Installers and maintenance staff who fit telephone and data leads need a one-hand modular crimping tool. It must trim flat cable, strip its jacket and crimp 4P, 6P and 8P plugs, with nothing to change over or lose between sizes. Half-finished crimps cause most faults. Once pressing has begun, the tool must therefore not open until the crimp is complete, yet a jammed plug must be removable. Work is indoors and dry. The tool travels in a bag with others.

Price matters: the aim is a factory cost of 12 euros or less.

| Item | Target or limit |
|---|---|
| Yearly volume | 50,000 |
| Plug widths, 4P / 6P / 8P | 7.65 / 9.65 / 11.68 mm |
| Plug height at nose; contact pitch | 6.6 mm; 1.02 mm |
| Latch shoulders | 5.89 mm behind nose |
| 8P strain relief windows | 7.9 to 10.1 and 15.6 to 18.6 mm behind nose |
| Finished contact height, all plugs | 6.02 ± 0.13 mm |
| Force to crimp an 8P plug | 1,500 N |
| Flat cable | 2.3 mm thick, up to 8.9 mm wide |
| Strip lengths | 6 ± 0.5 mm and 12 ± 1 mm |
| Hand force at mid-grip | 250 N or less |
| Misuse at mid-grip, without lasting bend | 300 N squeeze when shut; 300 N pull apart during a crimp |
| Span over the middle of the grips, open | 105 mm or less |
| Length | 240 mm or less |
| Mass | 650 g or less |
| Life | 10,000 crimps within the height limits |

---

**Force, hand and stroke**

The hard number is the contact height: ±0.13 mm on three plugs, under 1,500 N, from a hand that may give 250 N. That needs a travel ratio of at least 6, and 6 leaves nothing for friction. The open span sets the other end. The pressing bars must end 3.6 mm from a plug's latch side and then drop clear of ledges 6.8 mm from it, so I take a stroke of 4.55 mm. The grips measure about 53 mm across when shut. A ratio of 12 would open them to 53 + 55 = 108 mm, which is too wide. I settle near 9, which opens them to about 95 mm.

Plain pliers are the cheapest layout. With the cavities in a row along the jaw, though, the outer centres are 27.6 mm apart. If the nearest is 30 mm from the pivot, an error of 0.1 mm there becomes 0.19 mm at the farthest, outside the limit. I choose a ram that moves straight, with the three cavities side by side above it.

Each handle turns on its own pin, 22.3 mm from the centreline, and reaches inward to a shared drive pin in the ram. Near shut, the ram moves 23.3 mm per radian and mid-grip is 103 mm from the pivot. The hand force is 1500 × 23.3 / (2 × 103) = 170 N before friction. A toggle would lower it, but adds pins and play where I can least afford them. The arms' eyes are slots, because the distance from pivot to drive pin changes by 0.5 mm over the swing.

A 300 N squeeze against the stop gives 300 × 206 / 23.3 = 2,650 N at the ram, or about 1,450 N at each pivot with the sideways part and the hand's own push. I size the load path for that.

**Keeping three cavities at one height**

One block, the nest, holds the cavities, the ram's ways and two tongues that carry the handles, so the crimp load closes within one piece. Its cavities are 7.8, 9.8 and 11.85 mm wide. Machining it from bar takes too long for the cost aim. A stack of blanked plates cannot give sloped latch catches or true ways without more work. I press and sinter it, harden it, then grind the faces to 13.3 mm and the ways. Pressing asks that every step can be formed along one axis.

Two 1.9 mm plates of C45, blanked and hardened, cover the nest's rear and, below the cavities, its front. The plug's nose stops on the rear one. Six 3.9 mm pins of hardened 42CrMo4 hold the stack.

The ram is 42CrMo4, investment cast and ground where it slides. A 4P plug loads it 14.3 mm off centre, so a thin skirt extends the guidance to about 30 mm. With 0.05 mm of play, tilt costs 0.05 × 14.3 / 30 = 0.02 mm. The nest's legs also spread under the side load, and I estimate that 4P and 6P crimps come out about 0.1 mm above an 8P.

The ribs that drive the contacts are too fine for the casting. They form a separate 3 mm comb, metal injection moulded and ground. The 8P plug is longer than the head is thick, so its jacket relief needs a second punch, screwed to the ram's front face.

**Not letting go too early**

A toothed sector at a 20 mm radius about one pivot, with its pawl in the head, would be compact, but 0.1 mm of ram moves it only 0.09 mm. A telescopic link between the handles moves about 0.42 mm for the same ram travel, so tooth errors matter less. I use a rack sliding in a folded housing. Its nine teeth hold over the last 2.5 mm of ram, starting before the ribs reach the plug. The strain relief bars reach it sooner, 3.0 to 3.2 mm before shut. The pawl drops free with 0.2 mm of rack travel left, which is 0.05 mm at the ram.

The ram stops on the nest at a height of 5.94 mm, so the unloaded release is near 5.99 mm. Flex adds to that. The rack's eye therefore runs on an eccentric with a 0.7 mm throw, which moves the release by nearly 0.2 mm of ram either way and can also take up wear. A knob on the pawl's shaft lifts it off the teeth to clear a jam.

Pulling the handles apart with 300 N puts 300 × 206 / 97 = 640 N into the link. Rack and pawl are metal injection moulded in 42CrMo4 and hardened; the rack's teeth are too fine to blank. The housing is case-hardened DC01.

**Handles, grips and cable work**

Solid handles would add about 78 g each over the gripped length. On a 510 g tool that gives 666 g, over the limit. I fold them from 1.52 mm C45. Where only the two walls remain, 18.7 mm deep, a 300 N squeeze up to 86 mm away gives 300 × 86 / 177, about 145 MPa. One arm is joggled so that two identical handles interleave: one die makes 100,000 a year. The grips are moulded polypropylene, also one part for both sides.

The blades ride on the handles, so the same squeeze strips and trims. Two stripping blades sit on the front and a cutter with its anvil on the rear, 11.65 mm apart, which sets the long strip. At the slot's closed end a small guide stops the cable 6 mm behind the stripping edges. Blades are blanked from O1 tool steel, hardened and bevelled, with slanted slots to set them. A torsion spring round the centre pin opens the handles.

Black oxide and oil suit dry indoor work. Retaining rings, wave washers, slotted spring pins and screws are bought to standard.

**Putting it together**

1. Screw the blades and anvil to the handles. Lay the handles face down with the return spring between them.
2. Pin the comb to the ram, add the nest and slide both into the arms.
3. Add the front and latch plates, the drive pin and the rear plate. Fit the strip guide, washers and pins, then the rings.
4. Screw on the outer punch and a small plug guide beside the 6P cavity.
5. Build the ratchet and pin it between the handles.
6. Set the blades, set the eccentric on a gauged 6P crimp, push on the grips and gauge every cavity.

**Check against the brief**

- Plug fit: widths met, with 0.15 to 0.17 mm of clearance. The ledges leave 0.2 mm over the 6.6 mm height, and the ribs keep the 1.02 mm pitch. The catch's ramp starts 5.7 mm behind the nose, so the latch's shoulders at 5.89 mm bear on it; its hold is to be tested.
- Contact height: to be tested. I estimate 6.02 mm for 8P and 6.10 mm for 4P and 6P after setting. With the eccentric left at mid-range the smaller plugs would come out near 6.16 mm, over the limit, so every tool must be set.
- No early opening, and jam release: not fully met. The strain relief bars can start pressing up to 0.7 mm of ram before the first tooth holds. The rack must catch from 3.2 mm before shut, yet still clear the pawl when open. From the first tooth on, the ratchet holds and the knob frees a jam; to be tested under load.
- 8P strain relief: the punches are centred 9 and 17.2 mm behind the nose, inside both windows. The plug's back is supported only to 15.2 mm, so the outer punch works on a short overhang. Try it on several plug makes.
- Strip lengths: met, 6 and 11.65 mm.
- Cable: it fits the 4 mm slot. The stripping edges stop 1.3 mm apart, which is cautious with the conductors and may score a thin jacket lightly. The blades' slots can close this gap by up to 0.68 mm; the setting must be found on the cable before release. When trimming, the cable must be held about 1 mm clear of the guide's end, or its edge misses the cutter. This stays open: cutter and anvil must reach about 2 mm farther toward the guide.
- Hand force: 170 N before friction; to be tested.
- Misuse loads: to be tested. The pawl leans 42° in the teeth, so the 640 N in the link becomes 640 / sin 42° = 960 N along it. That puts about 900 MPa on its narrow nose, 0.4 × 2.66 mm, which relies on its hardening.
- Open span: met, about 95 mm.
- Length: met, about 210 mm.
- Mass: met, 510 g.
- Travel in a bag: met. The ratchet keeps the tool nearly shut, and the plates cover the blades' edges except at the cable slot.
- Life: to be tested.
- Cost: not costed. The sintered, cast and moulded parts must be quoted first. The sintered nest, shared handles and grips, blanked plates and bought fasteners serve it.

design.py (build123d, millimetres) builds the pieces and their assembly, and ends with product, the parts list, where each made piece names the folder of its shop programs. Part 1 of 2:

FILE: design.py
"""Ratcheting crimper for 4P, 6P and 8P modular plugs, lying face up as it is stored: nearly shut, held by its ratchet.

Head pieces share one origin, the centre pin, with y toward the nose. The ram is sized as it lies when fully shut."""
from math import acos, asin, atan2, cos, degrees, hypot, pi, radians, sin, tan

from build123d import *


# Head
PLATE, GAP = 1.9, 13.3  # the face plates, and the nest between them, which is ground to thickness
EDGE, WAIST, NOSE, FRONT_TOP = 26.7, 24.3, 74.9, 47.8
SIDE, PIVOT_Y, UPPER_Y, TOP_Y = 22.3, 22.3, 42, 70.5
PIVOTS = [(SIDE, PIVOT_Y), (-SIDE, PIVOT_Y)]
UPPER_PINS = [(SIDE, UPPER_Y), (-SIDE, UPPER_Y)]
TOP_PINS = [(6.5, TOP_Y), (-5.5, TOP_Y)]
PIN_HOLE, CENTRE_HOLE, DRIVE_HOLE, PLAY = 4, 6, 5, 0.1
PIN, CENTRE_PIN, DRIVE_PIN = (hole - PLAY for hole in (PIN_HOLE, CENTRE_HOLE, DRIVE_HOLE))
HEAD_H, WAVE, WAVE_GAP = 1.4, 0.5, 0.7  # the pins' heads on the rear, and the wave washers that take up the stack
END_PLAY = 0.3  # of the centre pin, which must not draw the plates onto the blades
SLOT, SLOT_END = 4, -6.3
WINDOW, WINDOW_FROM, WINDOW_TO = 7, (7.7, -15.3), (16.8, -18.5)
NOTCH, NOTCH_END = 10.6, 27.6
THREAD, THREAD_CLEAR, TAP_DRILL = 2.5, 2.7, 2.05  # M2.5
PINCH = 0.09  # spring pins are 0.2 to 0.5 over their holes when free, and are drawn nearly as fitted

# Cavities for 6P, 8P and 4P modular plugs, which are 9.65, 11.68 and 7.65 wide and 6.6 high at the nose
# Middle, width, contacts, and the widths of the latch's shoulders and lever
CAVITIES = [(-13.3, 9.8, 6, 6.3, 3.4), (1, 11.85, 8, 6.3, 3.4), (14.3, 7.8, 4, 5.2, 2.8)]
X8 = CAVITIES[1][0]
ROOF, MOUTH_Y, LEDGE, FINGER_END, CORNER, NEST_R = 62, 53.9, 1, 50.9, 0.4, 0.2
LEDGE_Y, MOUTH_DEPTH, PUNCH_FLAT = ROOF - 6.8, 1.1, 0.2  # inside the mouth the ledges rise to the plug's nose, and end in a flat for the sinter punch
LATCH_STEP, LEVER_ROOM, DEC_LATCH = 1.7, 3.8, 3.3
CATCH, CATCH_ANGLE, POCKET, POCKET_R = 5.7, 25, 2.5, 0.5  # the latch's shoulders, 5.89 behind the nose, click in under a ramp that a pull overcomes
WIRE_RELIEF, JACKET_RELIEF = 9, 17.2  # in the 8P plug's strain relief windows, 7.9 to 10.1 and 15.6 to 18.6 behind its nose
CRIMP_HEIGHT, CONTACT_PITCH, OVERSTROKE = 6.02, 1.02, 0.08  # the ratchet lets go at the crimp height, just short of the stop
GUIDE, GUIDE_SCREW, GUIDE_THREAD = 0.76, (-21.85, 50.8), 7

# Lever and ram; the handles' angles count from fully shut
STORED, SWING, SKEW = 1.95, 11.5, 1  # as stored, open, and where the handles' backs are parallel, as they are sized
DRIVE_Y = 27.1
ARM_ANGLE = degrees(atan2(DRIVE_Y - PIVOT_Y, SIDE))
DROP, STROKE = (DRIVE_Y - PIVOT_Y - SIDE * tan(radians(ARM_ANGLE - a)) for a in (STORED, SWING))
WAY, WAY_PLAY, RAM_TOP, PUNCH_TOP = 17.3, 0.05, 50.6, 58.4
RAM_W, RAM_T, DRIVE_L = 2 * WAY - WAY_PLAY, GAP - PLAY, GAP - 4 * PLAY
SHOULDER, RAM_FOOT, STOP_PAD, SKIRT_Y, SKIRT_T = 36.5, 34, 4.4, 19, 4.6  # the skirt guides the ram against side loads
LEG_END, TONGUE_T, TOE, TOE_H = 29.3, 8.3, 1.8, 2.6  # the nest's legs end in tongues, which carry the handles
COMB, COMB_SEAT, SLIT, RIB_H, RIB_LAND, RIB_LEAD, COMB_PINS = 3, 40, 0.6, 1, 0.26, 0.3, [(9, 45.3), (-9, 45.3)]
RIB_TOP, SEAT_Z = ROOF - CRIMP_HEIGHT + OVERSTROKE, COMB - RAM_T / 2 + PLAY
BLOCK_L, BLOCK_T, BLOCK_Y, BLOCK_SCREW, BLOCK_PIN, SPRING_PIN = 16, 5.5, 43.2, (X8, 46.6), (X8, 39.4), 3

# Handles and blades
SHEET, BEND, CHANNEL, TAIL = 1.52, 2.3, 11.6, -129
BACK, BACK_TOP, FOLD_TOP = 26.3, -24, -10.5
FOLD_X, WEB = BACK - SHEET - BEND, CHANNEL - 2 * (SHEET + BEND)
JOG, JOG_BEND, JOG_AT, JOG_LINE = SHEET + 0.2, 30, (8.8, 21.7), 27  # one arm is joggled in under the other handle's
RACK_PIN, HOUSING_PIN, END_PIN, SPACER = (14.6, -42), (17.6, -90), 4, 8
THROW, THROW_ANGLE, ECCENTRIC, COLLAR_AF, COLLAR_H = 0.7, 144, 7.4, 8, 2.6  # the eccentric that sets the release, at mid range
BLADE, BLADE_SCREW = 0.61, (7.8, -15.4)
PEG, PEG_H, PEG_OFFSET, ANVIL, ANVIL_HEAD = 2, 0.6, 5.6, 0.75, 1.5
SET, SET_ANGLE = 1, 20  # each blade slides this far either way on slanted slots, which sets its edge
LAND, STRIP_GAP, CUT_GAP, SHORT_STRIP = 0.05, 1.3, 0.06, 6  # the edges when shut, and the stop for the short strip
STRIP_BEVEL, CUT_BEVEL = (LAND, 25), (BLADE - LAND, -25)  # height and angle; each edge lies against its handle
HEEL = 1.8  # the cutting blade's bevel stops short of a square heel, which takes a hard squeeze off its edge
STOP_T, STOP_W, STOP_BEND, STOP_RISER, STOP_END = 0.76, 3.6, 1.2, -6.8, -10.3
WIRE, COIL, COIL_PITCH, TURNS, LEG_Y = 1.6, 4.6, 1.7, 3, -38  # return spring

# Grips, from the inner corner of the mouth, with y along the core
GRIP_AT, GRIP_ANGLE, MOUTH_ANGLE = (6.1, -36.8), 3.8, 29.3
GRIP = [(-0.5, -3, 0), (0.6, -83, 100), (2.2, -96.4, 0), (16.6, -98.2, 0), (19, -92.5, 10), (19.4, -37.5, 150), (26.2, 10.9, 0)]
GRIP_T, PALM_R, FINGER_R, TIP_R, DRAFT = 16.6, 5, 2.6, 2.4, 1.5
# The collar's sections: depth behind the mouth, inner end, outer end, thickness
COLLAR = [(0, 0, 27.7, 16.4), (1.5, -1.6, 29.5, 18.1), (4, -3.2, 29.3, 18.4), (6.7, -4.6, 26.8, 18.3), (7.8, -4.4, 24.5, 16.2)]
CORE, CORE_DRAFT = [(16, 2.55, 24.4), (-37, 3.17, 17.8), (-94.5, 3.83, 17.2)], 0.55  # y, inner and outer side
GRIP_SLOT, GRIP_SLOT_END = 8.2, -72  # the ratchet passes through it, and so does the knob's ring when the tool is shut
RIB, RIB_PINCH, SIDE_RIB_X, SIDE_RIB_TOP, BACK_RIB_TOP = 1, 0.04, 11.2, -2, 10
BARB, BARB_L, BARB_PLAY, BARBS_Y = 0.8, 4, 0.3, (-60, -100)  # on the handle; they snap into windows of the grip

# Ratchet, from the housing's pin, with y along the rack
CASE, CASE_BEND, CASE_GAP = 1.21, 0.65, 2.95
CASE_BACK, CASE_EDGE, CASE_END, CASE_MOUTH, LOBE_TOP = -22.5, -11.8, -9.5, 39.2, 14.6
LIP_X, LIP_END, LIP_GAP = -14.2, 17.2, 0.3
RACK, RACK_OFFSET, CREST, RELEASE_GAP, EYE = 2.66, -24.9, -14.7, 2.5, 12
TEETH, TOOTH_PITCH, TOOTH_H, TOOTH_FACE, TOOTH_R = 9, 1.5, 0.55, 0.48, 0.15
RELEASE = 0.2  # the rack's travel that is left when the pawl drops off the last crest
PAWL_AT, KNOB, KNOB_H = (-10.4, 6.2), 9, 3
KNOB_Z, NECK, JOURNAL, SQUARE, FRONT_BEARING, REAR_BEARING = 9.5, 4.8, 4.05, 2.85, 4.2, 3
PAWL_T, PAWL_HUB, PAWL_REACH, PAWL_TIP, PAWL_FLANK, PAWL_TAIL, TAIL_W = 2.7, 7, 6.2, 0.2, 14, 5, 2.6
LIFT, LIFT_STOP_R, LIFT_STOP_H = 62, 4.8, 0.7  # the knob turns the pawl this far either way, until its nose or its lug meets a peg
PAWL_SPRING_D, PAWL_WIRE, ANCHOR, ANCHOR_PIN = 2.5, 0.3, (-2, -7), 1.5

MID = GAP / 2 + PLATE + STOP_T + HEAD_H  # height of the middle plane
RINGS = {3.2: (7, 0.6), 5: (11, 0.7), 2.3: (6, 0.6)}  # DIN 6799 by groove: outside, thickness
SCREWS = {2.5: (5, 2.1), 3: (5.6, 2.4)}  # ISO 7045: head, height
ON_FLOOR = (Align.CENTER, Align.CENTER, Align.MIN)


def turned(point, angle, about=(0, 0)):
    x, y, a = point[0] - about[0], point[1] - about[1], radians(angle)
    return about[0] + x * cos(a) - y * sin(a), about[1] + x * sin(a) + y * cos(a)


def borne(places, way):
    """Holes that carry the crimp keep their whole play, but all on the unloaded side, so that under load the ram lies as drawn."""
    return [(x, y + way * PLAY / 2) for x, y in places]


RACK_EYE = turned((RACK_PIN[0] + THROW, RACK_PIN[1]), THROW_ANGLE, RACK_PIN)


def ratchet_at(angle):
    """With the handles at this angle: the housing's pin, its lean, and how far along it the rack's eye lies."""
    (hx, hy), (rx, ry) = (turned(p, angle - SKEW, PIVOTS[0]) for p in (HOUSING_PIN, RACK_EYE))
    span = hypot(hx + rx, ry - hy)
    offset = asin(RACK_OFFSET / span)
    return (hx, hy), degrees(atan2(hx + rx, ry - hy) + offset), span * cos(offset)


# As stored, the pawl leans in the rack's last root but one, and the return spring's legs bear inside the handles' backs
RATCHET_AT, LEAN, REACH = ratchet_at(STORED)
FACE, RAMP = atan2(TOOTH_FACE, TOOTH_H), atan2(TOOTH_PITCH - TOOTH_FACE, TOOTH_H)
SEAT = turned((PAWL_TIP / sin((RAMP + FACE) / 2), 0), degrees(RAMP - FACE) / 2)  # the pawl's tip, from a tooth's root
TILT = degrees(acos((PAWL_AT[0] - CREST + TOOTH_H - SEAT[0]) / PAWL_REACH))
LAST_ROOT = PAWL_AT[1] - PAWL_REACH * sin(radians(TILT)) - SEAT[1] + TOOTH_PITCH
PAWL_SWEEP = ((PAWL_REACH + PAWL_TIP + TOOTH_R) ** 2 - (PAWL_AT[0] - CREST + TOOTH_R) ** 2) ** 0.5
LAST_CREST = PAWL_AT[1] - PAWL_SWEEP + TOOTH_R + REACH - ratchet_at(0)[2] - RELEASE
PAWL_POINT = PAWL_REACH + PAWL_TIP / sin(radians(PAWL_FLANK))
LIFT_STOP_ANGLE = LIFT - PAWL_FLANK + degrees(asin((PEG / 2 + PAWL_POINT * sin(radians(PAWL_FLANK))) / LIFT_STOP_R))
LIFT_STOP = turned((PAWL_AT[0] - LIFT_STOP_R, PAWL_AT[1]), -LIFT_STOP_ANGLE, PAWL_AT)
PAWL_LUG = turned((-LIFT_STOP_R, 0), -LIFT_STOP_ANGLE - LIFT - degrees(asin(PEG / LIFT_STOP_R)))
TAIL_ANGLE = degrees(atan2(ANCHOR[1] - PAWL_AT[1], ANCHOR[0] - PAWL_AT[0]))
TAIL_EYE = turned((PAWL_AT[0] + PAWL_TAIL, PAWL_AT[1]), TAIL_ANGLE + TILT, PAWL_AT)
PAWL_SPRING_WAY = Vector(ANCHOR) - Vector(TAIL_EYE)
PAWL_SPRING_L = round(PAWL_SPRING_WAY.length - TAIL_W / 2 - ANCHOR_PIN / 2, 1)
LEG_TIP = turned((FOLD_X + 0.8 * WIRE, LEG_Y), STORED - SKEW, PIVOTS[0])
LEG = (hypot(*LEG_TIP) ** 2 - COIL**2) ** 0.5
LEG_ROOT = degrees(atan2(LEG_TIP[1], LEG_TIP[0]) + atan2(LEG, COIL))
WRAP = 360 * TURNS + 180 - 2 * LEG_ROOT
COIL_H = COIL_PITCH * WRAP / 360
JOG_FLAT = (JOG - (2 * BEND + SHEET) * (1 - cos(radians(JOG_BEND)))) / sin(radians(JOG_BEND))


# Outlines are corners: x, y and radius
def mirrored(corners):
    return [(-x, y, r) for x, y, r in reversed(corners)]


def latch_notch(cavity, r, depth=LEVER_ROOM, dec=False):
    """Room for a plug's latch: its shoulders and its lever, which is offset on a DEC plug."""
    x, _, _, shoulders, lever = cavity
    right = [(lever / 2, depth, 0.5), (lever / 2, LATCH_STEP, r), (shoulders / 2, LATCH_STEP, r), (shoulders / 2, 0, r)]
    left = [(-DEC_LATCH, 0, r), (-DEC_LATCH, depth, 0.5)] if dec else mirrored(right)
    return [(x + u, ROOF + v, radius) for u, v, radius in left + right]


def cavity_wall(x, inner):
    """One wall from its ledge, which keeps the plug up, to the roof."""
    return [(inner, LEDGE_Y, NEST_R), (x, LEDGE_Y, NEST_R), (x, ROOF, NEST_R)]


def finger(left, right):
    """Between two cavities; its end stops the ram."""
    end = [(left - LEDGE, FINGER_END, CORNER), (right + LEDGE, FINGER_END, CORNER)]
    return [*cavity_wall(left, left - LEDGE)[::-1], *end, *cavity_wall(right, right + LEDGE)]


def comb(x, contacts):
    half = (contacts * CONTACT_PITCH + 0.4) / 2
    return [(x + half, FINGER_END - 1, 1), (x + half, RIB_TOP, CORNER), (x - half, RIB_TOP, CORNER), (x - half, FINGER_END - 1, 1)]


def tang_edge(y):
    return 8.8 + (16.1 - 8.8) * (y + 35.5) / (TAIL + 35.5), y


def setting_slot(width, y, down=SET, up=SET):
    dx, dy = turned((0, 1), SET_ANGLE)
    return width, (-dx * down, y - dy * down), (dx * up, y + dy * up)


CROWN = [(EDGE, 45, 10), (22.9, 64.3, 3), (12.6, NOSE, 4)]
GUARD = [(SLOT / 2, -23.5, 8), (4.6, -30.2, 1), (8.5, -30, 8), (WAIST, -24.2, 2), (WAIST, 3.3, 1.5), (EDGE, 5.3, 1.5)]  # covers the blades
FRONT_HALF = [(SLOT / 2, SLOT_END, 1.9), *GUARD, (EDGE, 44, 10), (26, FRONT_TOP, 2.5)]
FRONT_PLATE = [*FRONT_HALF, (X8 + NOTCH / 2, FRONT_TOP, 1), (X8 + NOTCH / 2, NOTCH_END, 1), (X8 - NOTCH / 2, NOTCH_END, 1), (X8 - NOTCH / 2, FRONT_TOP, 1), *mirrored(FRONT_HALF)]
REAR_HALF = [(SLOT / 2, STOP_RISER + STOP_BEND, 1), *GUARD, *CROWN]
REAR_PLATE = REAR_HALF + mirrored(REAR_HALF)
TOE_Y = SKIRT_Y - STROKE  # the toes stop the ram when the tool is open
TONGUE = [(WAY - TOE, TOE_Y, NEST_R), (WAY - TOE, TOE_Y - TOE_H, 0.8), (21, TOE_Y - TOE_H, 3), (EDGE, 19, 5)]
(L6, R6), (L8, R8), (L4, R4) = ((x - w / 2, x + w / 2) for x, w, *_ in CAVITIES)
NEST_TOP = [
    *latch_notch(CAVITIES[0], NEST_R, dec=True), *finger(R6, L8), *latch_notch(CAVITIES[1], NEST_R, 4.5), *finger(R8, L4),
    *latch_notch(CAVITIES[2], NEST_R)]
LATCH_PLATE = [
    (X8 - 6.5, ROOF, 1), *latch_notch(CAVITIES[1], CORNER, 4.5), (X8 + 6.5, ROOF, 1), (13, 68, 3), (13, NOSE + 0.9, 4.5), (-12, NOSE + 0.9, 4.5), (-12, 68, 3)]
PLUG_GUIDE = [(-26, FRONT_TOP + PLAY, 0.6), (-WAY, FRONT_TOP + PLAY, 0.6), (-WAY, MOUTH_Y, 0.6), (-26, MOUTH_Y, 0.6)]
RAM_HALF = [(9, RAM_FOOT, 2), (13, SHOULDER, 2), (RAM_W / 2, SHOULDER, 0.8), (RAM_W / 2, RAM_TOP, 0.8)]
SKIRT_HALF = [(9, SKIRT_Y + 2.5, 3), (13, SKIRT_Y, 2), (RAM_W / 2, SKIRT_Y, 0.5), (RAM_W / 2, COMB_SEAT - 1, 0)]
FINGERS = [(R6 + L8) / 2, (R8 + L4) / 2]
# Strain relief punches seen from the side, as y and z; the plug's nose is toward -z
PUNCH_FOOT = [(RAM_TOP, 5, 0), (RAM_TOP, SEAT_Z, 0), (MOUTH_Y, SEAT_Z, 0.5)]
SHORT_PLUG_PUNCH = [*PUNCH_FOOT, (MOUTH_Y, -1.8, 0.6), (PUNCH_TOP, -1.5, 0.3), (PUNCH_TOP, 0, 0.3), (55, 0.3, 0.6), (55, 2.2, 0.6), (57.8, 2.6, 0.3), (57.8, 5, 0.6)]
WIRE_Z, JACKET_Z = WIRE_RELIEF - GAP / 2, JACKET_RELIEF - GAP / 2 - RAM_T / 2  # on the ram, and on the outer punch
LONG_PLUG_PUNCH = [*PUNCH_FOOT, (MOUTH_Y, WIRE_Z - 0.9, 0.6), (PUNCH_TOP, WIRE_Z - 0.7, 0.3), (PUNCH_TOP, WIRE_Z + 0.7, 0.3), (MOUTH_Y, WIRE_Z + 0.9, 0.6), (MOUTH_Y, 5, 0.6)]
JACKET_PUNCH = [(50, 0, 0), (53.5, 0, 0), (53.5, JACKET_Z - 1.1, 0.5), (RIB_TOP, JACKET_Z - 0.9, 0), (RIB_TOP, JACKET_Z + 0.9, 0), (50, JACKET_Z + 0.9, 0)]
COMBS = [corner for x, _, n, *_ in reversed(CAVITIES) for corner in comb(x, n)][1:-1]
CONTACT_PUNCH = [(COMBS[0][0], COMB_SEAT, 1.5), *COMBS, (COMBS[-1][0], COMB_SEAT, 1.5)]
SLITS = [x + (k - n / 2) * CONTACT_PITCH for x, _, n, *_ in CAVITIES for k in range(n + 1)]

# A handle's walls run from the top of the fold, over the pivot, round the arm and down to the tail
BARBS = [corner for y in BARBS_Y for corner in ((*tang_edge(y), 0.2), (tang_edge(y)[0] - BARB, y, 0.2), (*tang_edge(y - BARB_L), 2))]
TANG = [(3.8, 6.5, 6), (3.8, -24, 5), (6.8, -30.3, 5), (*tang_edge(-35.5), 5), *BARBS, (*tang_edge(TAIL), 2)]
ARM_EYE = [(-5.5, 34, 5.5), (-5.5, 23.5, 5.5)]
WALL = [(FOLD_X, FOLD_TOP, 0), (FOLD_X, 8, 8), (EDGE, 16, 5), (EDGE, 27.6, 4.3), (13, 28.4, 10), *ARM_EYE, *TANG]
ARM_SLOT = borne([turned((SIDE - reach, PIVOT_Y), SKEW - ARM_ANGLE, PIVOTS[0]) for reach in (22.1, 23)], 1)
HANDLE_HOLES = [(PIN_HOLE, borne(PIVOTS, -1)[0]), (END_PIN, RACK_PIN), (END_PIN, HOUSING_PIN)]
PEG_AT = turned((BLADE_SCREW[0], BLADE_SCREW[1] - PEG_OFFSET), SKEW, BLADE_SCREW)

# Blades and anvil, from their screw, with the edge toward -x
STRIP_EDGE, CUT_EDGE = (gap / 2 - turned(BLADE_SCREW, -SKEW, PIVOTS[0])[0] for gap in (STRIP_GAP, CUT_GAP))
STRIPPING_BLADE = [(STRIP_EDGE, -8.6, CORNER), (4.4, -8.6, 1), (4.4, 8.6, 1), (STRIP_EDGE, 8.6, CORNER)]
CUTTER = [(CUT_EDGE, -10.4, CORNER), (4.4, -10.4, 1), (4.4, 4, 1), (CUT_EDGE, 4, CORNER)]  # cutting blade and anvil
STOP_EYE = [(5.5, -5.5, 3), (5.5, 5.5, 4)]

# The housing's walls run from the mouth round the lobe to its end; the rear one carries the lip that guides the rack
CASE_FOLD, LIP_FOLD = CASE_BACK + CASE + CASE_BEND, LIP_X - CASE_BEND
LOBE = [(-1, 12.8, 3), (4.4, 4, 4), (4.4, -3, 4), (0, CASE_END, 3)]
CASE_FRONT = [(CASE_EDGE, CASE_MOUTH, 0.6), (CASE_EDGE, LOBE_TOP, 0.6), *LOBE]
CASE_REAR = [(LIP_FOLD - 1.25, LIP_END, 1.2), (LIP_FOLD - 1.25, LOBE_TOP, 1.2), (CASE_EDGE, LOBE_TOP, 0), *LOBE]
RACK_BACK = CASE_BACK + CASE + 0.05  # the pawl presses the rack onto the housing's back
RACK_TEETH = [(x, LAST_ROOT + y - k * TOOTH_PITCH, TOOTH_R) for k in reversed(range(TEETH)) for x, y in ((CREST - TOOTH_H, 0), (CREST, TOOTH_PITCH - TOOTH_FACE))]
RACK_END = RACK_TEETH[0][1] - 0.8
RACK_OUTLINE = [
    (RACK_BACK, RACK_END, 0), (CREST - 1.2, RACK_END, CORNER), *RACK_TEETH, (CREST, LAST_CREST, TOOTH_R), (CREST - RELEASE_GAP, LAST_CREST, 0.8),
    (CREST - RELEASE_GAP, 12, 1), (CREST, 14, 1), (CREST, 43.8, 1), (-13.6, 45, 1), (-13.6, 49, 6), (-18, REACH + EYE / 2, 7),
    (RACK_OFFSET - EYE / 2, REACH + EYE / 2, 5.9), (RACK_OFFSET - EYE / 2, REACH - 5, 5), (RACK_BACK, 45.5, 1.5)]


def outline(corners):
    with BuildSketch() as shape:
        with BuildLine():
            FilletPolyline(*[c[:2] for c in corners], radius=[c[2] for c in corners], close=True)
        make_face()
    return shape.sketch


def slot(start, end, width):
    with BuildSketch() as shape:
        SlotCenterPoint((Vector(start) + Vector(end)) / 2, end, width)
    return shape.sketch


def blank(corners, thickness, holes=(), slots=()):
    """A flat stamping on z = 0; a hole is a diameter and its places, a slot a width and its two ends."""
    with BuildPart() as part:
        with BuildSketch():
            add(outline(corners))
            for d, places in holes:
                with Locations(*places):
                    Circle(d / 2, mode=Mode.SUBTRACT)
            for width, *ends in slots:
                add(slot(*ends, width), mode=Mode.SUBTRACT)
        extrude(amount=thickness, dir=(0, 0, 1))
    return part.part

def fold(x, way, width, t, r, y0, y1):
    """The back of a channel, from where its walls end at x."""
    with BuildPart() as part:
        with BuildSketch(Plane.XZ.offset(-y1)):
            with Locations((x - way * (r + t), 0)):
                RectangleRounded(4 * (r + t), width, r + t)
                RectangleRounded(4 * r + 2 * t, width - 2 * t, r, mode=Mode.SUBTRACT)
            with Locations((x + way * width / 2, 0)):
                Rectangle(width, width, mode=Mode.INTERSECT)
        extrude(amount=y1 - y0)
    return part.part


def turning(profile):
    with BuildPart() as part:
        with BuildSketch(Plane.XZ):
            add(outline(profile))
        revolve(axis=Axis.Z)
    return part.part


GUIDE_HOLES = [(THREAD_CLEAR, [GUIDE_SCREW])]
FRONT_HOLES = [(PIN_HOLE, PIVOTS + UPPER_PINS), (CENTRE_HOLE, [(0, 0)])]
REAR_HOLES = [*FRONT_HOLES, (PIN_HOLE, TOP_PINS)]
NEST_HOLES = borne(PIVOTS, 1) + UPPER_PINS + TOP_PINS
LATCH_HOLES = [(PIN_HOLE, TOP_PINS)]
RAM_HOLE = borne([(0, DRIVE_Y)], -1)[0]
# The pegs' slots are open-ended: with its screw out, a blade slides off its peg and out from under the plate
CUTTER_SLOTS = [setting_slot(THREAD_CLEAR, 0), setting_slot(PEG + PLAY, -PEG_OFFSET, down=5.6)]
STRIPPER_SLOTS = [CUTTER_SLOTS[0], setting_slot(PEG + PLAY, -PEG_OFFSET, down=3.7), setting_slot(PEG + PLAY, PEG_OFFSET, up=3.7)]  # fits either handle
CASE_HOLES = [(END_PIN + 2 * PLAY, [(0, 0)]), (ANCHOR_PIN, [ANCHOR])]
WINDOWS = [(WINDOW, *[(way * x, y) for x, y in (WINDOW_FROM, WINDOW_TO)]) for way in (1, -1)]


def make_front_plate():
    return blank(FRONT_PLATE, PLATE, FRONT_HOLES, WINDOWS)


def make_rear_plate():
    return blank(REAR_PLATE, PLATE, REAR_HOLES, WINDOWS)


def nest_outline(stock=0):
    way = WAY - stock
    leg = [(way, TOE_Y, NEST_R), *TONGUE, *CROWN]
    return outline([*leg, *mirrored(leg), *cavity_wall(L6, -way), *NEST_TOP, *cavity_wall(R4, way)[::-1]])


def latch_pockets(rear):
    """Behind each catch, the room that the latch's shoulders spring into."""
    catch, floor = CATCH - GAP / 2, 0.5
    with BuildPart() as part:
        for x, _, _, shoulders, _ in CAVITIES:
            with BuildSketch(Plane((x, ROOF), x_dir=(0, 1, 0), z_dir=(1, 0, 0))):
                Polygon((floor, -rear), (POCKET, -rear), (POCKET, catch), (floor, catch + (POCKET - floor) / tan(radians(CATCH_ANGLE))), align=None)
            extrude(amount=shoulders / 2, both=True)
        fillet(edges().filter_by(lambda e: e.center().Y > ROOF + 2 * floor and abs((e % 0.5).Z) > 0.5), POCKET_R)
    return part.part


def make_nest_plate(stock=0):
    """With stock: as sintered, before it is tapped and its faces and ways are ground."""
    face = GAP / 2 + stock
    with BuildPart() as part:
        with BuildSketch():
            add(nest_outline(stock))
            with Locations(*NEST_HOLES):
                Circle(PIN_HOLE / 2, mode=Mode.SUBTRACT)
        extrude(amount=face, both=True)
        with BuildSketch(Plane.YZ):  # the legs are thinned to tongues
            with Locations(*[(LEG_END - 10, way * (TONGUE_T / 2 + 5)) for way in (1, -1)]):
                RectangleRounded(20, 10, 0.5)
        extrude(amount=2 * EDGE, both=True, mode=Mode.SUBTRACT)
        add(latch_pockets(face), mode=Mode.SUBTRACT)
        mouth = GAP / 2 - MOUTH_DEPTH
        for x, width, *_ in CAVITIES:  # each mouth leads the plug up onto the ledges
            with BuildSketch(Plane.YZ.offset(x)):
                Polygon((MOUTH_Y, face), (MOUTH_Y + 0.15, mouth), (LEDGE_Y - PUNCH_FLAT, mouth - 1), (LEDGE_Y + 1, mouth - 1), (LEDGE_Y + 1, face), align=None)
            extrude(amount=width / 2, both=True, mode=Mode.SUBTRACT)
        if not stock:
            with Locations((*GUIDE_SCREW, face)):
                Hole(THREAD / 2, GUIDE_THREAD)
                Hole(TAP_DRILL / 2, GUIDE_THREAD + 1.5)
    return part.part


def make_latch_plate():
    return blank(LATCH_PLATE, PLATE, LATCH_HOLES)


def make_plug_guide():
    return blank(PLUG_GUIDE, GUIDE, GUIDE_HOLES)


def make_ram(stock=0):
    """With stock: the casting, before it is drilled and ground."""
    with BuildPart() as part:
        for half, thickness in ((RAM_HALF, RAM_T + 2 * stock), (SKIRT_HALF, SKIRT_T)):
            half = [(x + stock, y, r and r + stock) if x == RAM_W / 2 else (x, y, r) for x, y, r in half]
            with BuildSketch():
                add(outline(half + mirrored(half)))
            extrude(amount=thickness / 2, both=True)
        with Locations(*[(x, RAM_TOP) for x in FINGERS]):  # the stops
            Box(STOP_PAD, 2 * (FINGER_END - RAM_TOP + stock), RAM_T + 2 * stock)
        with Locations((0, COMB_SEAT + stock, SEAT_Z)):
            Box(2 * RAM_W, 20, 2 * COMB, align=(Align.CENTER, Align.MIN, Align.MAX), mode=Mode.SUBTRACT)
        for x, width, contacts, *_ in CAVITIES:
            with BuildSketch(Plane.YZ.offset(x)):
                add(outline(LONG_PLUG_PUNCH if contacts == 8 else SHORT_PLUG_PUNCH))
            extrude(amount=width / 2 - LEDGE - 0.4, both=True)
        with Locations((X8, PUNCH_TOP)), GridLocations(2.6, 1, 3, 1):
            Box(1.2, 2, RAM_T, mode=Mode.SUBTRACT)
        if not stock:
            with Locations(RAM_HOLE):
                Hole(DRIVE_HOLE / 2)
            with Locations(BLOCK_SCREW, BLOCK_PIN, *COMB_PINS):
                Hole(SPRING_PIN / 2)
    return part.part


def make_contact_punch(stock=0):
    """With stock: before the seat and the ribs are ground to the crimp height."""
    with BuildPart() as part:
        add(blank([(x, y + {RIB_TOP: stock, COMB_SEAT: -stock}.get(y, 0), r + stock) for x, y, r in CONTACT_PUNCH], COMB, [(SPRING_PIN, COMB_PINS)]))
        with BuildSketch():
            with Locations(*[(x, RIB_TOP) for x in SLITS]):  # the ribs taper at their tips, to find the plug's slots
                side = [(SLIT / 2, -RIB_H), (SLIT / 2, -RIB_LEAD), ((CONTACT_PITCH - RIB_LAND) / 2, 0), ((CONTACT_PITCH - RIB_LAND) / 2, RIB_H)]
                Polygon(*side, *[(-x, y) for x, y in reversed(side)], align=None)
        extrude(amount=COMB, mode=Mode.SUBTRACT)
    return part.part


def make_outer_punch(drilled=True):
    with BuildPart() as part:
        with BuildSketch():
            with Locations((X8, BLOCK_Y)):
                RectangleRounded(NOTCH - 0.4, BLOCK_L, 0.8)
        extrude(amount=BLOCK_T)
        chamfer(faces().sort_by(Axis.Z)[-1].edges(), 0.4)
        with BuildSketch(Plane.YZ.offset(X8)):  # the tooth that sets the 8P jacket's strain relief
            add(outline(JACKET_PUNCH))
        extrude(amount=4.2, both=True)
        with Locations(BLOCK_SCREW):
            Hole(3.4 / 2)
        if drilled:
            with Locations(BLOCK_PIN):
                Hole(SPRING_PIN / 2)
    return part.part


def joggled_wall():
    run, shift = JOG / tan(radians(JOG_BEND)) / 2, SHEET * tan(radians(JOG_BEND / 2)) / 2
    under = [(-30, JOG, 0), (-run - shift, JOG, BEND), (run - shift, 0, BEND + SHEET), (120, 0, 0)]
    over = [(120, SHEET, 0), (run + shift, SHEET, BEND), (shift - run, JOG + SHEET, BEND + SHEET), (-30, JOG + SHEET, 0)]
    with BuildPart() as part:
        with BuildSketch(Plane(JOG_AT, x_dir=turned((1, 0), -JOG_LINE), z_dir=turned((0, -1), -JOG_LINE))):
            add(outline(under + over))
        extrude(amount=160, both=True)
        add(blank([*WALL, (FOLD_X, TAIL, 0)], JOG + SHEET), mode=Mode.INTERSECT)
    return part.part


def make_handle():
    with BuildPart() as part:
        add(fold(FOLD_X, 1, CHANNEL, SHEET, BEND, TAIL, FOLD_TOP))
        for k in range(5):  # the fold runs out along a slanted edge
            with BuildSketch(Plane((FOLD_X, FOLD_TOP + (BACK_TOP - FOLD_TOP) * k / 4, WEB / 2), x_dir=(sin(k * pi / 8), 0, cos(k * pi / 8)), z_dir=(-cos(k * pi / 8), 0, sin(k * pi / 8)))):
                Polygon((1, 0), (5, 0), (5, 20), (1, 20), align=None)
        run_out = loft(mode=Mode.SUBTRACT)
        add(run_out.mirror(Plane.XY), mode=Mode.SUBTRACT)
        with Locations((BACK, BACK_TOP)):
            Box(2 * BEND, 20, WEB, align=(Align.CENTER, Align.MIN, Align.CENTER), mode=Mode.SUBTRACT)
        with Locations((0, 0, CHANNEL / 2 - SHEET)):
            add(blank([*WALL, (FOLD_X, TAIL, 0)], SHEET))
        with Locations((0, 0, -CHANNEL / 2)):
            add(joggled_wall())
        with BuildSketch():
            add(slot(*ARM_SLOT, DRIVE_HOLE))
        extrude(amount=CHANNEL, both=True, mode=Mode.SUBTRACT)
        for d, at in [*HANDLE_HOLES, (THREAD, BLADE_SCREW)]:
            with Locations(at):
                Hole(d / 2)
        with Locations(PEG_AT):  # half-sheared pegs keep the blades square
            Cylinder(PEG / 2, CHANNEL + 2 * PEG_H)
            Cylinder(PEG / 2, CHANNEL - 2 * SHEET + 2 * PEG_H, mode=Mode.SUBTRACT)
    return part.part


def grip_section(inner, outer, thickness, inner_r, outer_r, draft=0):
    half = thickness / 2
    lean = half * tan(radians(draft))
    top = [(outer, 0, 0), (outer - lean, half, outer_r), (inner + lean, half, inner_r), (inner, 0, 0)]
    return outline((top if draft else top[1:3]) + [(x, -y, r) for x, y, r in top[2:0:-1]])


def grip_skin():
    mouth = Plane.XZ.rotated((0, 0, MOUTH_ANGLE))
    with BuildPart() as part:
        with BuildSketch():
            add(outline(GRIP))
        extrude(amount=GRIP_T / 2, taper=DRAFT)
        for end, radius in ((-1, PALM_R), (0, FINGER_R)):
            sides = [e for e in faces().sort_by(Axis.Z)[-1].edges() if abs((e % 0.5).Y) > 0.8]
            fillet(ShapeList(sides).group_by(lambda e: e.center().X > SIDE_RIB_X)[end], radius)
        tip = faces().filter_by(lambda f: f.normal_at().Y < -0.95).sort_by(Axis.Y)[0]
        fillet(tip.edges().filter_by(lambda e: e.center().Z > 0.1), TIP_R)
        mirror(about=Plane.XY)
        for rows in (COLLAR[:-1], COLLAR[-2:]):
            for depth, *sizes in rows:
                with BuildSketch(mouth.offset(depth)):
                    add(grip_section(*sizes, FINGER_R, PALM_R, DRAFT))
            loft()
    return part.part


def grip_core():
    """The room for the handle and the slot for the ratchet, less the ribs that hold the handle."""
    top, waist, end = (row[0] for row in CORE)
    spread = 2 * tan(radians(CORE_DRAFT))
    with BuildPart() as part:
        for y, inner, outer in CORE:
            with BuildSketch(Plane.XZ.offset(-y)):
                add(grip_section(inner, outer, CHANNEL + spread * (y - end), 0.3, 2.5))
        loft(ruled=True)
        mouth_w = GRIP_SLOT + spread * (top - GRIP_SLOT_END)
        with BuildSketch(Plane.YZ):
            add(outline([(GRIP_SLOT_END, -GRIP_SLOT / 2, 1), (top, -mouth_w / 2, 0), (top, mouth_w / 2, 0), (GRIP_SLOT_END, GRIP_SLOT / 2, 1)]))
        extrude(amount=5, both=True)
        root = RIB + spread * (SIDE_RIB_TOP - end)
        for way in (1, -1):  # side ribs, which pinch the channel
            with BuildSketch(Plane.XY.offset(way * (CHANNEL / 2 - RIB_PINCH))):
                with Locations((SIDE_RIB_X, 0)):
                    Polygon((-root / 2, end), (root / 2, end), (RIB / 2, SIDE_RIB_TOP), (-RIB / 2, SIDE_RIB_TOP), align=None)
            extrude(amount=way * 2, mode=Mode.SUBTRACT)
        for start, stop in ((BACK_RIB_TOP, waist - 1), (waist, end)):  # ribs that bear on its back
            for y in (start, stop):
                with BuildSketch(Plane.XZ.offset(-y)):
                    with Locations(((BACK - GRIP_AT[0]) / cos(radians(GRIP_ANGLE)) + y * tan(radians(GRIP_ANGLE)), 0)):
                        Rectangle(6, RIB + spread * (start - y), align=(Align.MIN, Align.CENTER))
            loft(mode=Mode.SUBTRACT)
    return part.part


def grip_window(barb_y):
    """Through the finger side, for a pair of the handle's barbs."""
    x, y, _ = Vector(turned(tang_edge(barb_y), -GRIP_ANGLE, GRIP_AT)) - Vector(GRIP_AT)
    with BuildPart() as part:
        with BuildSketch(Plane.YZ.offset(x + 1)):
            with Locations((y - BARB_L / 2, 0)):
                RectangleRounded(BARB_L + 2 * BARB_PLAY, CHANNEL + 2 * BARB_PLAY, 0.3)
        extrude(amount=-25)
    return part.part


def make_grip():
    with BuildPart() as part:
        add(grip_skin())
        add([grip_core(), *map(grip_window, BARBS_Y)], mode=Mode.SUBTRACT)
    return part.part


def bevelled(corners, slots, bevel, heel=0):
    (edge, end, _), (z, angle) = corners[0], bevel
    run, rise = turned((3, 0), angle)
    with BuildPart() as part:
        add(blank(corners, BLADE, slots=slots))
        with BuildSketch(Plane.XZ.offset(-end - heel)):
            Polygon((edge, z), (edge + run, z + rise), (edge, z + rise), align=None)
        extrude(amount=20, dir=(0, 1, 0), mode=Mode.SUBTRACT)
    return part.part


def make_stripping_blade():
    return bevelled(STRIPPING_BLADE, STRIPPER_SLOTS, STRIP_BEVEL)


def make_cutting_blade():
    return bevelled(CUTTER, CUTTER_SLOTS, CUT_BEVEL, HEEL)


def make_anvil():
    """Its head reaches in past the handle's edge, so that the blade meets it whatever the handles' side play."""
    with BuildPart() as part:
        add(blank(CUTTER, ANVIL, slots=CUTTER_SLOTS))
        with BuildSketch():
            add(outline([(min(x, CUT_EDGE + ANVIL_HEAD), y, CORNER) for x, y, _ in CUTTER]))
        extrude(amount=-ANVIL_HEAD)
    return part.part


STOP_RISE = GAP / 2 + PLATE + STOP_T + CHANNEL / 2 - SHORT_STRIP


def make_strip_guide():
    t, r, y = STOP_T, STOP_BEND, STOP_RISER
    with BuildPart() as part:
        with BuildSketch():
            add(outline(STOP_EYE + mirrored(STOP_EYE)))
        extrude(amount=t)
        with BuildSketch(Plane.YZ):
            add(outline([(0, 0, 0), (0, t, 0), (y, t, r), (y, STOP_RISE, r + t), (STOP_END, STOP_RISE, 0), (STOP_END, STOP_RISE - t, 0), (y - t, STOP_RISE - t, r), (y - t, 0, r + t)]))
        extrude(amount=STOP_W / 2, both=True)
        Hole(CENTRE_HOLE / 2)
    return part.part


def make_return_spring():
    with BuildPart() as part:
        with BuildLine() as path:
            coil = Helix(COIL_PITCH, COIL_H, COIL)
            Line((COIL, -LEG, 0), coil @ 0)
            Line(coil @ 1, coil @ 1 + Vector(turned((0, LEG), WRAP)))
        with BuildSketch(Plane.XZ.offset(LEG)):
            with Locations((COIL, 0)):
                Circle(WIRE / 2)
        sweep(path=Wire(path.edges()), transition=Transition.TRANSFORMED)
    return part.part


def make_ratchet_housing():
    half = CASE_GAP / 2
    with BuildPart() as part:
        add(fold(CASE_FOLD, -1, CASE_GAP + 2 * CASE, CASE, CASE_BEND, CASE_END, CASE_MOUTH))
        ends = [(CASE_FOLD, CASE_END, 0), (CASE_FOLD, CASE_MOUTH, 0)]
        with Locations((0, 0, half)):
            add(blank(ends + CASE_FRONT, CASE, [*CASE_HOLES, (FRONT_BEARING, [PAWL_AT])]))
        with Locations((0, 0, -half - CASE)):
            add(blank([*ends, (LIP_FOLD, CASE_MOUTH, 0), (LIP_FOLD, LIP_END, 0), *CASE_REAR], CASE, [*CASE_HOLES, (REAR_BEARING, [PAWL_AT])]))
        with BuildSketch(Plane.XZ.offset(-CASE_MOUTH)):
            add(outline([(LIP_FOLD - 1, -half - CASE, 0), (LIP_X + CASE, -half - CASE, CASE_BEND + CASE), (LIP_X + CASE, half - LIP_GAP, 0), (LIP_X, half - LIP_GAP, 0), (LIP_X, -half, CASE_BEND), (LIP_FOLD - 1, -half, 0)]))
        extrude(amount=CASE_MOUTH - LIP_END, dir=(0, -1, 0))
        with Locations((*LIFT_STOP, -half - CASE)):  # a half-sheared peg
            Cylinder(PEG / 2, CASE + LIFT_STOP_H, align=ON_FLOOR)
            Cylinder(PEG / 2, LIFT_STOP_H, align=ON_FLOOR, mode=Mode.SUBTRACT)
    return part.part

def make_rack():
    with BuildPart() as part:
        add(blank(RACK_OUTLINE, RACK, [(ECCENTRIC + PLAY, [(RACK_OFFSET, REACH)])]))
        with BuildSketch(Plane.XZ.offset(-RACK_END)):  # chamfers clear the housing's bends
            with Locations((RACK_BACK, 0), (RACK_BACK, RACK)):
                RegularPolygon(CASE_BEND, 4)
        extrude(amount=RACK_END - 44, mode=Mode.SUBTRACT)
    return part.part


def make_pawl():
    """Upright, with its nose toward -x."""
    root = PAWL_POINT * tan(radians(PAWL_FLANK))
    eye = turned((PAWL_TAIL, 0), TAIL_ANGLE)
    with BuildPart() as part:
        with BuildSketch():
            Circle(PAWL_HUB / 2)
            add(outline([(-PAWL_POINT, 0, PAWL_TIP), (0, -root, 0), (0, root, 0)]))
            add(slot((0, 0), PAWL_LUG, PEG))
        extrude(amount=PAWL_T / 2, both=True)
        with BuildSketch():
            add(slot((0, 0), eye, TAIL_W))
        extrude(amount=0.5, both=True)
        Box(SQUARE + PLAY, SQUARE + PLAY, PAWL_T, mode=Mode.SUBTRACT)
        with Locations(eye):
            Hole(0.5)
    return part.part


CASE_HALF = CASE_GAP / 2 + CASE
KNOB_GROOVE = -CASE_HALF - 0.8
KNOB_PROFILE = [
    (0, KNOB_Z + KNOB_H + 0.4, 0), (1.3, KNOB_Z + KNOB_H + 0.4, 0.2), (1.7, KNOB_Z + KNOB_H, 0.2), (KNOB / 2, KNOB_Z + KNOB_H, 0.6), (KNOB / 2, KNOB_Z, 0.4), (NECK / 2, KNOB_Z, 0.3),
    (NECK / 2, CASE_HALF + PLAY, 0.2), (JOURNAL / 2, CASE_HALF + PLAY, 0), (JOURNAL / 2, CASE_GAP / 2, 0), (SQUARE / 2, CASE_GAP / 2, 0), (SQUARE / 2, KNOB_GROOVE - 1, 0.3), (0, KNOB_GROOVE - 1, 0)]


def grooved(piece, groove, z):
    """With the groove for a DIN 6799 ring, from z up."""
    with BuildPart() as part:
        add(piece)
        with BuildSketch(Plane.XY.offset(z)):
            Circle(RINGS[groove][0] / 2)
            Circle(groove / 2, mode=Mode.SUBTRACT)
        extrude(amount=RINGS[groove][1] + 0.05, mode=Mode.SUBTRACT)
    return part.part


def make_release_knob():
    # The knurl on its rim is not drawn
    with BuildPart() as part:
        add(turning(KNOB_PROFILE))
        with Locations((0, 0, -PAWL_T / 2)):
            Box(SQUARE, SQUARE, PAWL_T / 2 + CASE_GAP / 2, align=ON_FLOOR)
    return grooved(part.part, 2.3, KNOB_GROOVE)


def pin_profile(d, head, length):
    return [(0, -HEAD_H, 0), (head / 2, -HEAD_H, 0.6), (head / 2, 0, 0.2), (d / 2, 0, 0), (d / 2, length, 0.6), (0, length, 0)]


HEAD_GRIP, CENTRE_GRIP = (GAP + 2 * PLATE + more for more in (WAVE_GAP, STOP_T + END_PLAY))
HEAD_PIN_PROFILE = pin_profile(PIN, 6.5, HEAD_GRIP + 2)
CENTRE_PIN_PROFILE = pin_profile(CENTRE_PIN, 10, CENTRE_GRIP + 2.3)
DRIVE_PIN_PROFILE, ECCENTRIC_PROFILE = ([(0, 0, 0), (d / 2, 0, 0.3), (d / 2, length, 0.3), (0, length, 0)] for d, length in ((DRIVE_PIN, DRIVE_L), (ECCENTRIC, TONGUE_T)))


def make_head_pin():
    return grooved(turning(HEAD_PIN_PROFILE), 3.2, HEAD_GRIP)


def make_centre_pin():
    return grooved(turning(CENTRE_PIN_PROFILE), 5, CENTRE_GRIP)


def make_drive_pin():
    return turning(DRIVE_PIN_PROFILE)


def make_eccentric():
    """The rack's eye runs on it. It is tight on its spring pin, and is turned by its collar to set where the ratchet lets go."""
    with BuildPart() as part:
        add(turning(ECCENTRIC_PROFILE))
        with BuildSketch():
            RegularPolygon(COLLAR_AF / 2, 6, major_radius=False)
        extrude(amount=COLLAR_H)
        with Locations((-THROW, 0)):
            Hole(END_PIN / 2)
    return part.part


def tube(outside, bore, length, gap=0):
    with BuildPart() as part:
        with BuildSketch():
            Circle(outside / 2)
            Circle(bore / 2, mode=Mode.SUBTRACT)
            if gap:
                Rectangle(outside, gap, align=(Align.MIN, Align.CENTER), mode=Mode.SUBTRACT)
        extrude(amount=length)
    return part.part


def make_spacer():
    return tube(SPACER, END_PIN + 2 * PLAY, CASE)


def make_pawl_spring():
    # Its hooks, in the pawl's eye and round the anchor pin, are not drawn
    return tube(PAWL_SPRING_D, PAWL_SPRING_D - 2 * PAWL_WIRE, PAWL_SPRING_L)


# Bought parts
def make_ring(groove):
    outside, thickness = RINGS[groove]
    return tube(outside, groove, thickness, 0.8 * groove)


def make_screw(d, length):
    head, height = SCREWS[d]
    with BuildPart() as part:
        add(turning([(0, -length, 0), (d / 2, -length, 0.3), (d / 2, 0, 0), (head / 2, 0, 0), (head / 2, height, 0.55 * height), (0, height, 0)]))
        for plane in (Plane.XZ, Plane.YZ):
            with BuildSketch(plane):
                Polygon((-0.3 * head, height), (-0.3, 0.3 * height), (0.3, 0.3 * height), (0.3 * head, height), align=None)
            extrude(amount=0.12 * d, both=True, mode=Mode.SUBTRACT)
    return part.part


if __name__ == "__main__":
    head = Pos(0, 0, MID)
    flip = Rot(0, 180, 0)
    rear, front = -GAP / 2 - PLATE, GAP / 2 + PLATE
    ram = head * Pos(0, -DROP)
    swung = Pos(*PIVOTS[0]) * Rot(0, 0, STORED - SKEW) * Pos(-SIDE, -PIVOT_Y)
    right, left = head * swung, head * flip * swung
    on_wall, under_wall = (Pos(*BLADE_SCREW, way * CHANNEL / 2) * Rot(0, 0, SKEW) for way in (1, -1))
    on_tang = Pos(*GRIP_AT) * Rot(0, 0, GRIP_ANGLE)
    ratchet = head * Pos(*RATCHET_AT) * Rot(0, 0, LEAN)
    pawl = ratchet * Pos(*PAWL_AT) * Rot(0, 0, TILT)
    pawl_spring = ratchet * Location(Plane(Vector(ANCHOR) - PAWL_SPRING_WAY.normalized() * ANCHOR_PIN / 2, z_dir=-PAWL_SPRING_WAY))
    spring = head * Pos(0, 0, -COIL_H / 2) * Rot(0, 0, LEG_ROOT)
    head_pin, handle, grip, stripper = make_head_pin(), make_handle(), make_grip(), make_stripping_blade()
    ring, washer, spacer, short_screw = make_ring(3.2), tube(9, 4.3, WAVE), make_spacer(), make_screw(THREAD, 4)
    spring_pin, end_pin = tube(SPRING_PIN + PINCH, 1.8, 10, 0.2), tube(END_PIN + PINCH, 2.4, 12, 0.2)

    assembly = Compound(children=[
        head * Pos(0, 0, rear) * make_rear_plate(),  # Rear plate-1
        head * make_nest_plate(),  # Nest plate-1
        head * Pos(0, 0, GAP / 2) * make_front_plate(),  # Front plate-1
        head * Pos(0, 0, GAP / 2) * make_latch_plate(),  # Latch plate-1
        head * Pos(0, 0, GAP / 2) * make_plug_guide(),  # Plug guide-1
        head * Pos(0, 0, rear - STOP_T) * make_strip_guide(),  # Strip guide-1
        *[head * Pos(*p, rear - WAVE_GAP) * head_pin for p in PIVOTS + UPPER_PINS + TOP_PINS],  # Head pin
        *[head * Pos(*p, front) * Rot(0, 0, -90) * ring for p in PIVOTS + UPPER_PINS + TOP_PINS],  # Head ring
        head * Pos(0, 0, rear - STOP_T) * make_centre_pin(),  # Centre pin-1
        head * Pos(0, 0, front + END_PLAY) * make_ring(5),  # Centre ring-1
        *[head * Pos(*p, rear - WAVE) * washer for p in PIVOTS + UPPER_PINS + TOP_PINS],  # Head washer
        ram * make_ram(),  # Ram-1
        ram * Pos(0, 0, -RAM_T / 2) * make_contact_punch(),  # Contact punch-1
        ram * Pos(0, 0, RAM_T / 2) * make_outer_punch(),  # Outer punch-1
        *[ram * Pos(*p, 0.2 - RAM_T / 2) * spring_pin for p in COMB_PINS],  # Spring pin
        ram * Pos(*BLOCK_PIN, RAM_T / 2 + BLOCK_T - 10.4) * spring_pin,  # Spring pin-3
        ram * Pos(*BLOCK_SCREW, RAM_T / 2 + BLOCK_T) * Rot(0, 0, 20) * make_screw(3, 10),  # Punch screw-1
        ram * Pos(0, DRIVE_Y, -DRIVE_L / 2) * make_drive_pin(),  # Drive pin-1
        *[side * handle for side in (right, left)],  # Handle
        *[side * on_tang * grip for side in (right, left)],  # Grip
        right * on_wall * stripper,  # Stripping blade-1
        left * under_wall * Rot(180, 0, 0) * stripper,  # Stripping blade-2
        right * under_wall * Pos(0, 0, -BLADE) * make_cutting_blade(),  # Cutting blade-1
        left * on_wall * make_anvil(),  # Anvil-1
        *[side * on_wall * Pos(0, 0, t) * short_screw for side, t in ((right, BLADE), (left, ANVIL))],  # Blade screw
        *[side * under_wall * Pos(0, 0, -BLADE) * flip * short_screw for side in (right, left)],  # Blade screw
        head * Pos(*GUIDE_SCREW, GAP / 2 + GUIDE) * make_screw(THREAD, 6),  # Guide screw-1
        spring * make_return_spring(),  # Return spring-1
        ratchet * make_ratchet_housing(),  # Ratchet housing-1
        ratchet * Pos(0, 0, -RACK / 2) * make_rack(),  # Rack-1
        pawl * make_pawl(),  # Pawl-1
        pawl * make_release_knob(),  # Release knob-1
        pawl * Pos(0, 0, KNOB_GROOVE) * make_ring(2.3),  # Knob ring-1
        pawl_spring * make_pawl_spring(),  # Pawl spring-1
        ratchet * Pos(*ANCHOR, -2.5) * tube(ANCHOR_PIN + PINCH, 0.9, 5, 0.1),  # Anchor pin-1
        *[ratchet * Pos(0, 0, z) * spacer for z in (CASE_HALF + PLAY, -CASE_HALF - PLAY - CASE)],  # Spacer
        left * Pos(*RACK_EYE, -TONGUE_T / 2) * Rot(0, 0, THROW_ANGLE) * make_eccentric(),  # Eccentric-1
        right * Pos(*HOUSING_PIN, -6) * end_pin,  # End pin-1
        left * Pos(*RACK_PIN, -6) * end_pin,  # End pin-2
    ])

    def at(place, *point):
        return list((place * Pos(*point)).position)

    def way(place, *direction):
        return list(Vector(at(place, *direction)) - place.position)

    def copies(name, *numbers):
        return [f"{name}-{n}" for n in numbers]

    def put(names, source, travel=30):
        return {"put": [names] if isinstance(names, str) else names, "from": source, "travel": travel}

    def made(name, material, finish="blackened steel"):
        return {name: {"folder": name.lower().replace(" ", "_"), "material": material, "finish": finish}}

    UP, DOWN, six = [0, 0, 1], [0, 0, -1], range(1, 7)
    (_, shut_lean, shut_reach), (_, open_lean, open_reach) = ratchet_at(0), ratchet_at(SWING)
    swing = [-STORED, SWING - STORED]
    product = {
        "name": "Ratcheting modular plug crimper",
        "yearly": 50000,
        "pieces": {
            **made("Rear plate", "steel C45"), **made("Front plate", "steel C45"), **made("Latch plate", "steel C45"),
            **made("Nest plate", "sintered steel"),
            **made("Plug guide", "steel DC01"), **made("Strip guide", "steel C45", "zinc steel"),
            **made("Head pin", "alloy steel 42CrMo4"), **made("Centre pin", "cold-heading steel C10C"), **made("Drive pin", "alloy steel 42CrMo4"),
            **made("Ram", "alloy steel 42CrMo4"), **made("Outer punch", "alloy steel 42CrMo4"), **made("Contact punch", "alloy steel 42CrMo4"),
            **made("Handle", "steel C45"), **made("Grip", "PP", "#dc5c2c plastic"),
            **made("Stripping blade", "tool steel O1", "steel"), **made("Cutting blade", "tool steel O1", "steel"), **made("Anvil", "alloy steel 42CrMo4", "zinc steel"),
            **made("Return spring", "spring steel"), **made("Pawl spring", "spring steel"),
            **made("Ratchet housing", "steel DC01"), **made("Rack", "alloy steel 42CrMo4"), **made("Pawl", "alloy steel 42CrMo4"),
            **made("Release knob", "cold-heading steel C10C"), **made("Spacer", "steel DC01"), **made("Eccentric", "cold-heading steel C10C"),
            "Head ring": {"bought": "DIN6799 3.2", "finish": "blackened steel"},
            "Centre ring": {"bought": "DIN6799 5", "finish": "blackened steel"},
            "Knob ring": {"bought": "DIN6799 2.3", "finish": "blackened steel"},
            # The wave washers fill their gaps and press, but are drawn flat
            "Head washer": {"bought": "DIN137 M4", "finish": "blackened steel"},
            "End pin": {"bought": "slotted spring pin ISO 8752 4 x 12", "material": "spring steel", "finish": "blackened steel", "grams": 0.74},
            "Spring pin": {"bought": "slotted spring pin ISO 8752 3 x 10", "material": "spring steel", "finish": "blackened steel", "grams": 0.35},
            "Anchor pin": {"bought": "slotted spring pin ISO 8752 1.5 x 5", "material": "spring steel", "finish": "blackened steel", "grams": 0.05},
            "Punch screw": {"bought": "ISO7045 M3x10", "finish": "zinc steel"},
            "Blade screw": {"bought": "ISO7045 M2.5x4", "finish": "zinc steel"},
            "Guide screw": {"bought": "ISO7045 M2.5x6", "finish": "zinc steel"},
        },
        "bodies": {
            "frame": ["Rear plate-1"],
            "right handle": ["Handle-1", "Grip-1", "Stripping blade-1", "Cutting blade-1", *copies("Blade screw", 1, 3), "End pin-1", "Spacer-1", "Spacer-2"],
            "left handle": ["Handle-2", "Grip-2", "Stripping blade-2", "Anvil-1", *copies("Blade screw", 2, 4), "End pin-2", "Eccentric-1"],
            "ram": ["Ram-1", "Contact punch-1", "Outer punch-1", "Punch screw-1", "Drive pin-1", *copies("Spring pin", 1, 2, 3)],
            "housing": ["Ratchet housing-1", "Anchor pin-1", "Pawl spring-1"],
            "rack": ["Rack-1"],
            "pawl": ["Pawl-1", "Release knob-1", "Knob ring-1"],
        },
        "joins": [
            *[[f"Grip-{n}", f"Handle-{n}", "snap"] for n in (1, 2)],
            *[[f"Spring pin-{n}", "Ram-1", "press"] for n in (1, 2, 3)],
            *[[f"Spring pin-{n}", "Contact punch-1", "press"] for n in (1, 2)],
            ["Spring pin-3", "Outer punch-1", "press"], ["Anchor pin-1", "Ratchet housing-1", "press"],
            *[[f"End pin-{n}", f"Handle-{n}", "press"] for n in (1, 2)], ["End pin-2", "Eccentric-1", "press"],
            *[[f"Head ring-{n}", f"Head pin-{n}", "snap"] for n in six],
            ["Centre ring-1", "Centre pin-1", "snap"], ["Knob ring-1", "Release knob-1", "snap"],
        ],
        "joints": [
            {"name": "open", "type": "hinge", "on": "frame", "moves": "right handle", "at": at(head, *PIVOTS[0]), "axis": UP, "range": swing, "holds_by": ["Pawl-1", "Rack-1"]},
            {"name": "left", "type": "hinge", "on": "frame", "moves": "left handle", "at": at(head, *PIVOTS[1]), "axis": DOWN, "range": swing},
            {"name": "ram", "type": "slide", "on": "frame", "moves": "ram", "at": at(ram, 0, COMB_SEAT), "axis": [0, 1, 0], "range": [DROP - STROKE, DROP]},
            {"name": "housing", "type": "hinge", "on": "right handle", "moves": "housing", "at": at(ratchet, 0, 0), "axis": UP, "range": [shut_lean - LEAN - swing[0], open_lean - LEAN - swing[1]]},
            {"name": "rack", "type": "slide", "on": "housing", "moves": "rack", "at": at(ratchet, CREST, LIP_END), "axis": way(ratchet, 0, 1), "range": [shut_reach - REACH, open_reach - REACH]},
            {"name": "pawl", "type": "hinge", "on": "housing", "moves": "pawl", "at": at(pawl, 0, 0), "axis": UP, "range": [-TILT, LIFT - TILT]},
        ],
        "stops": [
            {"joint": "open", "at": swing[0], "between": ["Ram-1", "Nest plate-1"]},
            {"joint": "open", "at": swing[1], "between": ["Ram-1", "Nest plate-1"]},
            {"joint": "pawl", "at": LIFT - TILT, "between": ["Pawl-1", "Ratchet housing-1"]},
        ],
        "loops": [
            *[{"between": [body, "ram"], "type": "slot", "at": at(ram, 0, DRIVE_Y), "axis": UP, "along": way(side, *turned((1, 0), SKEW - ARM_ANGLE))} for body, side in (("right handle", right), ("left handle", left))],
            {"between": ["rack", "left handle"], "at": at(left, *RACK_EYE), "axis": UP},
        ],
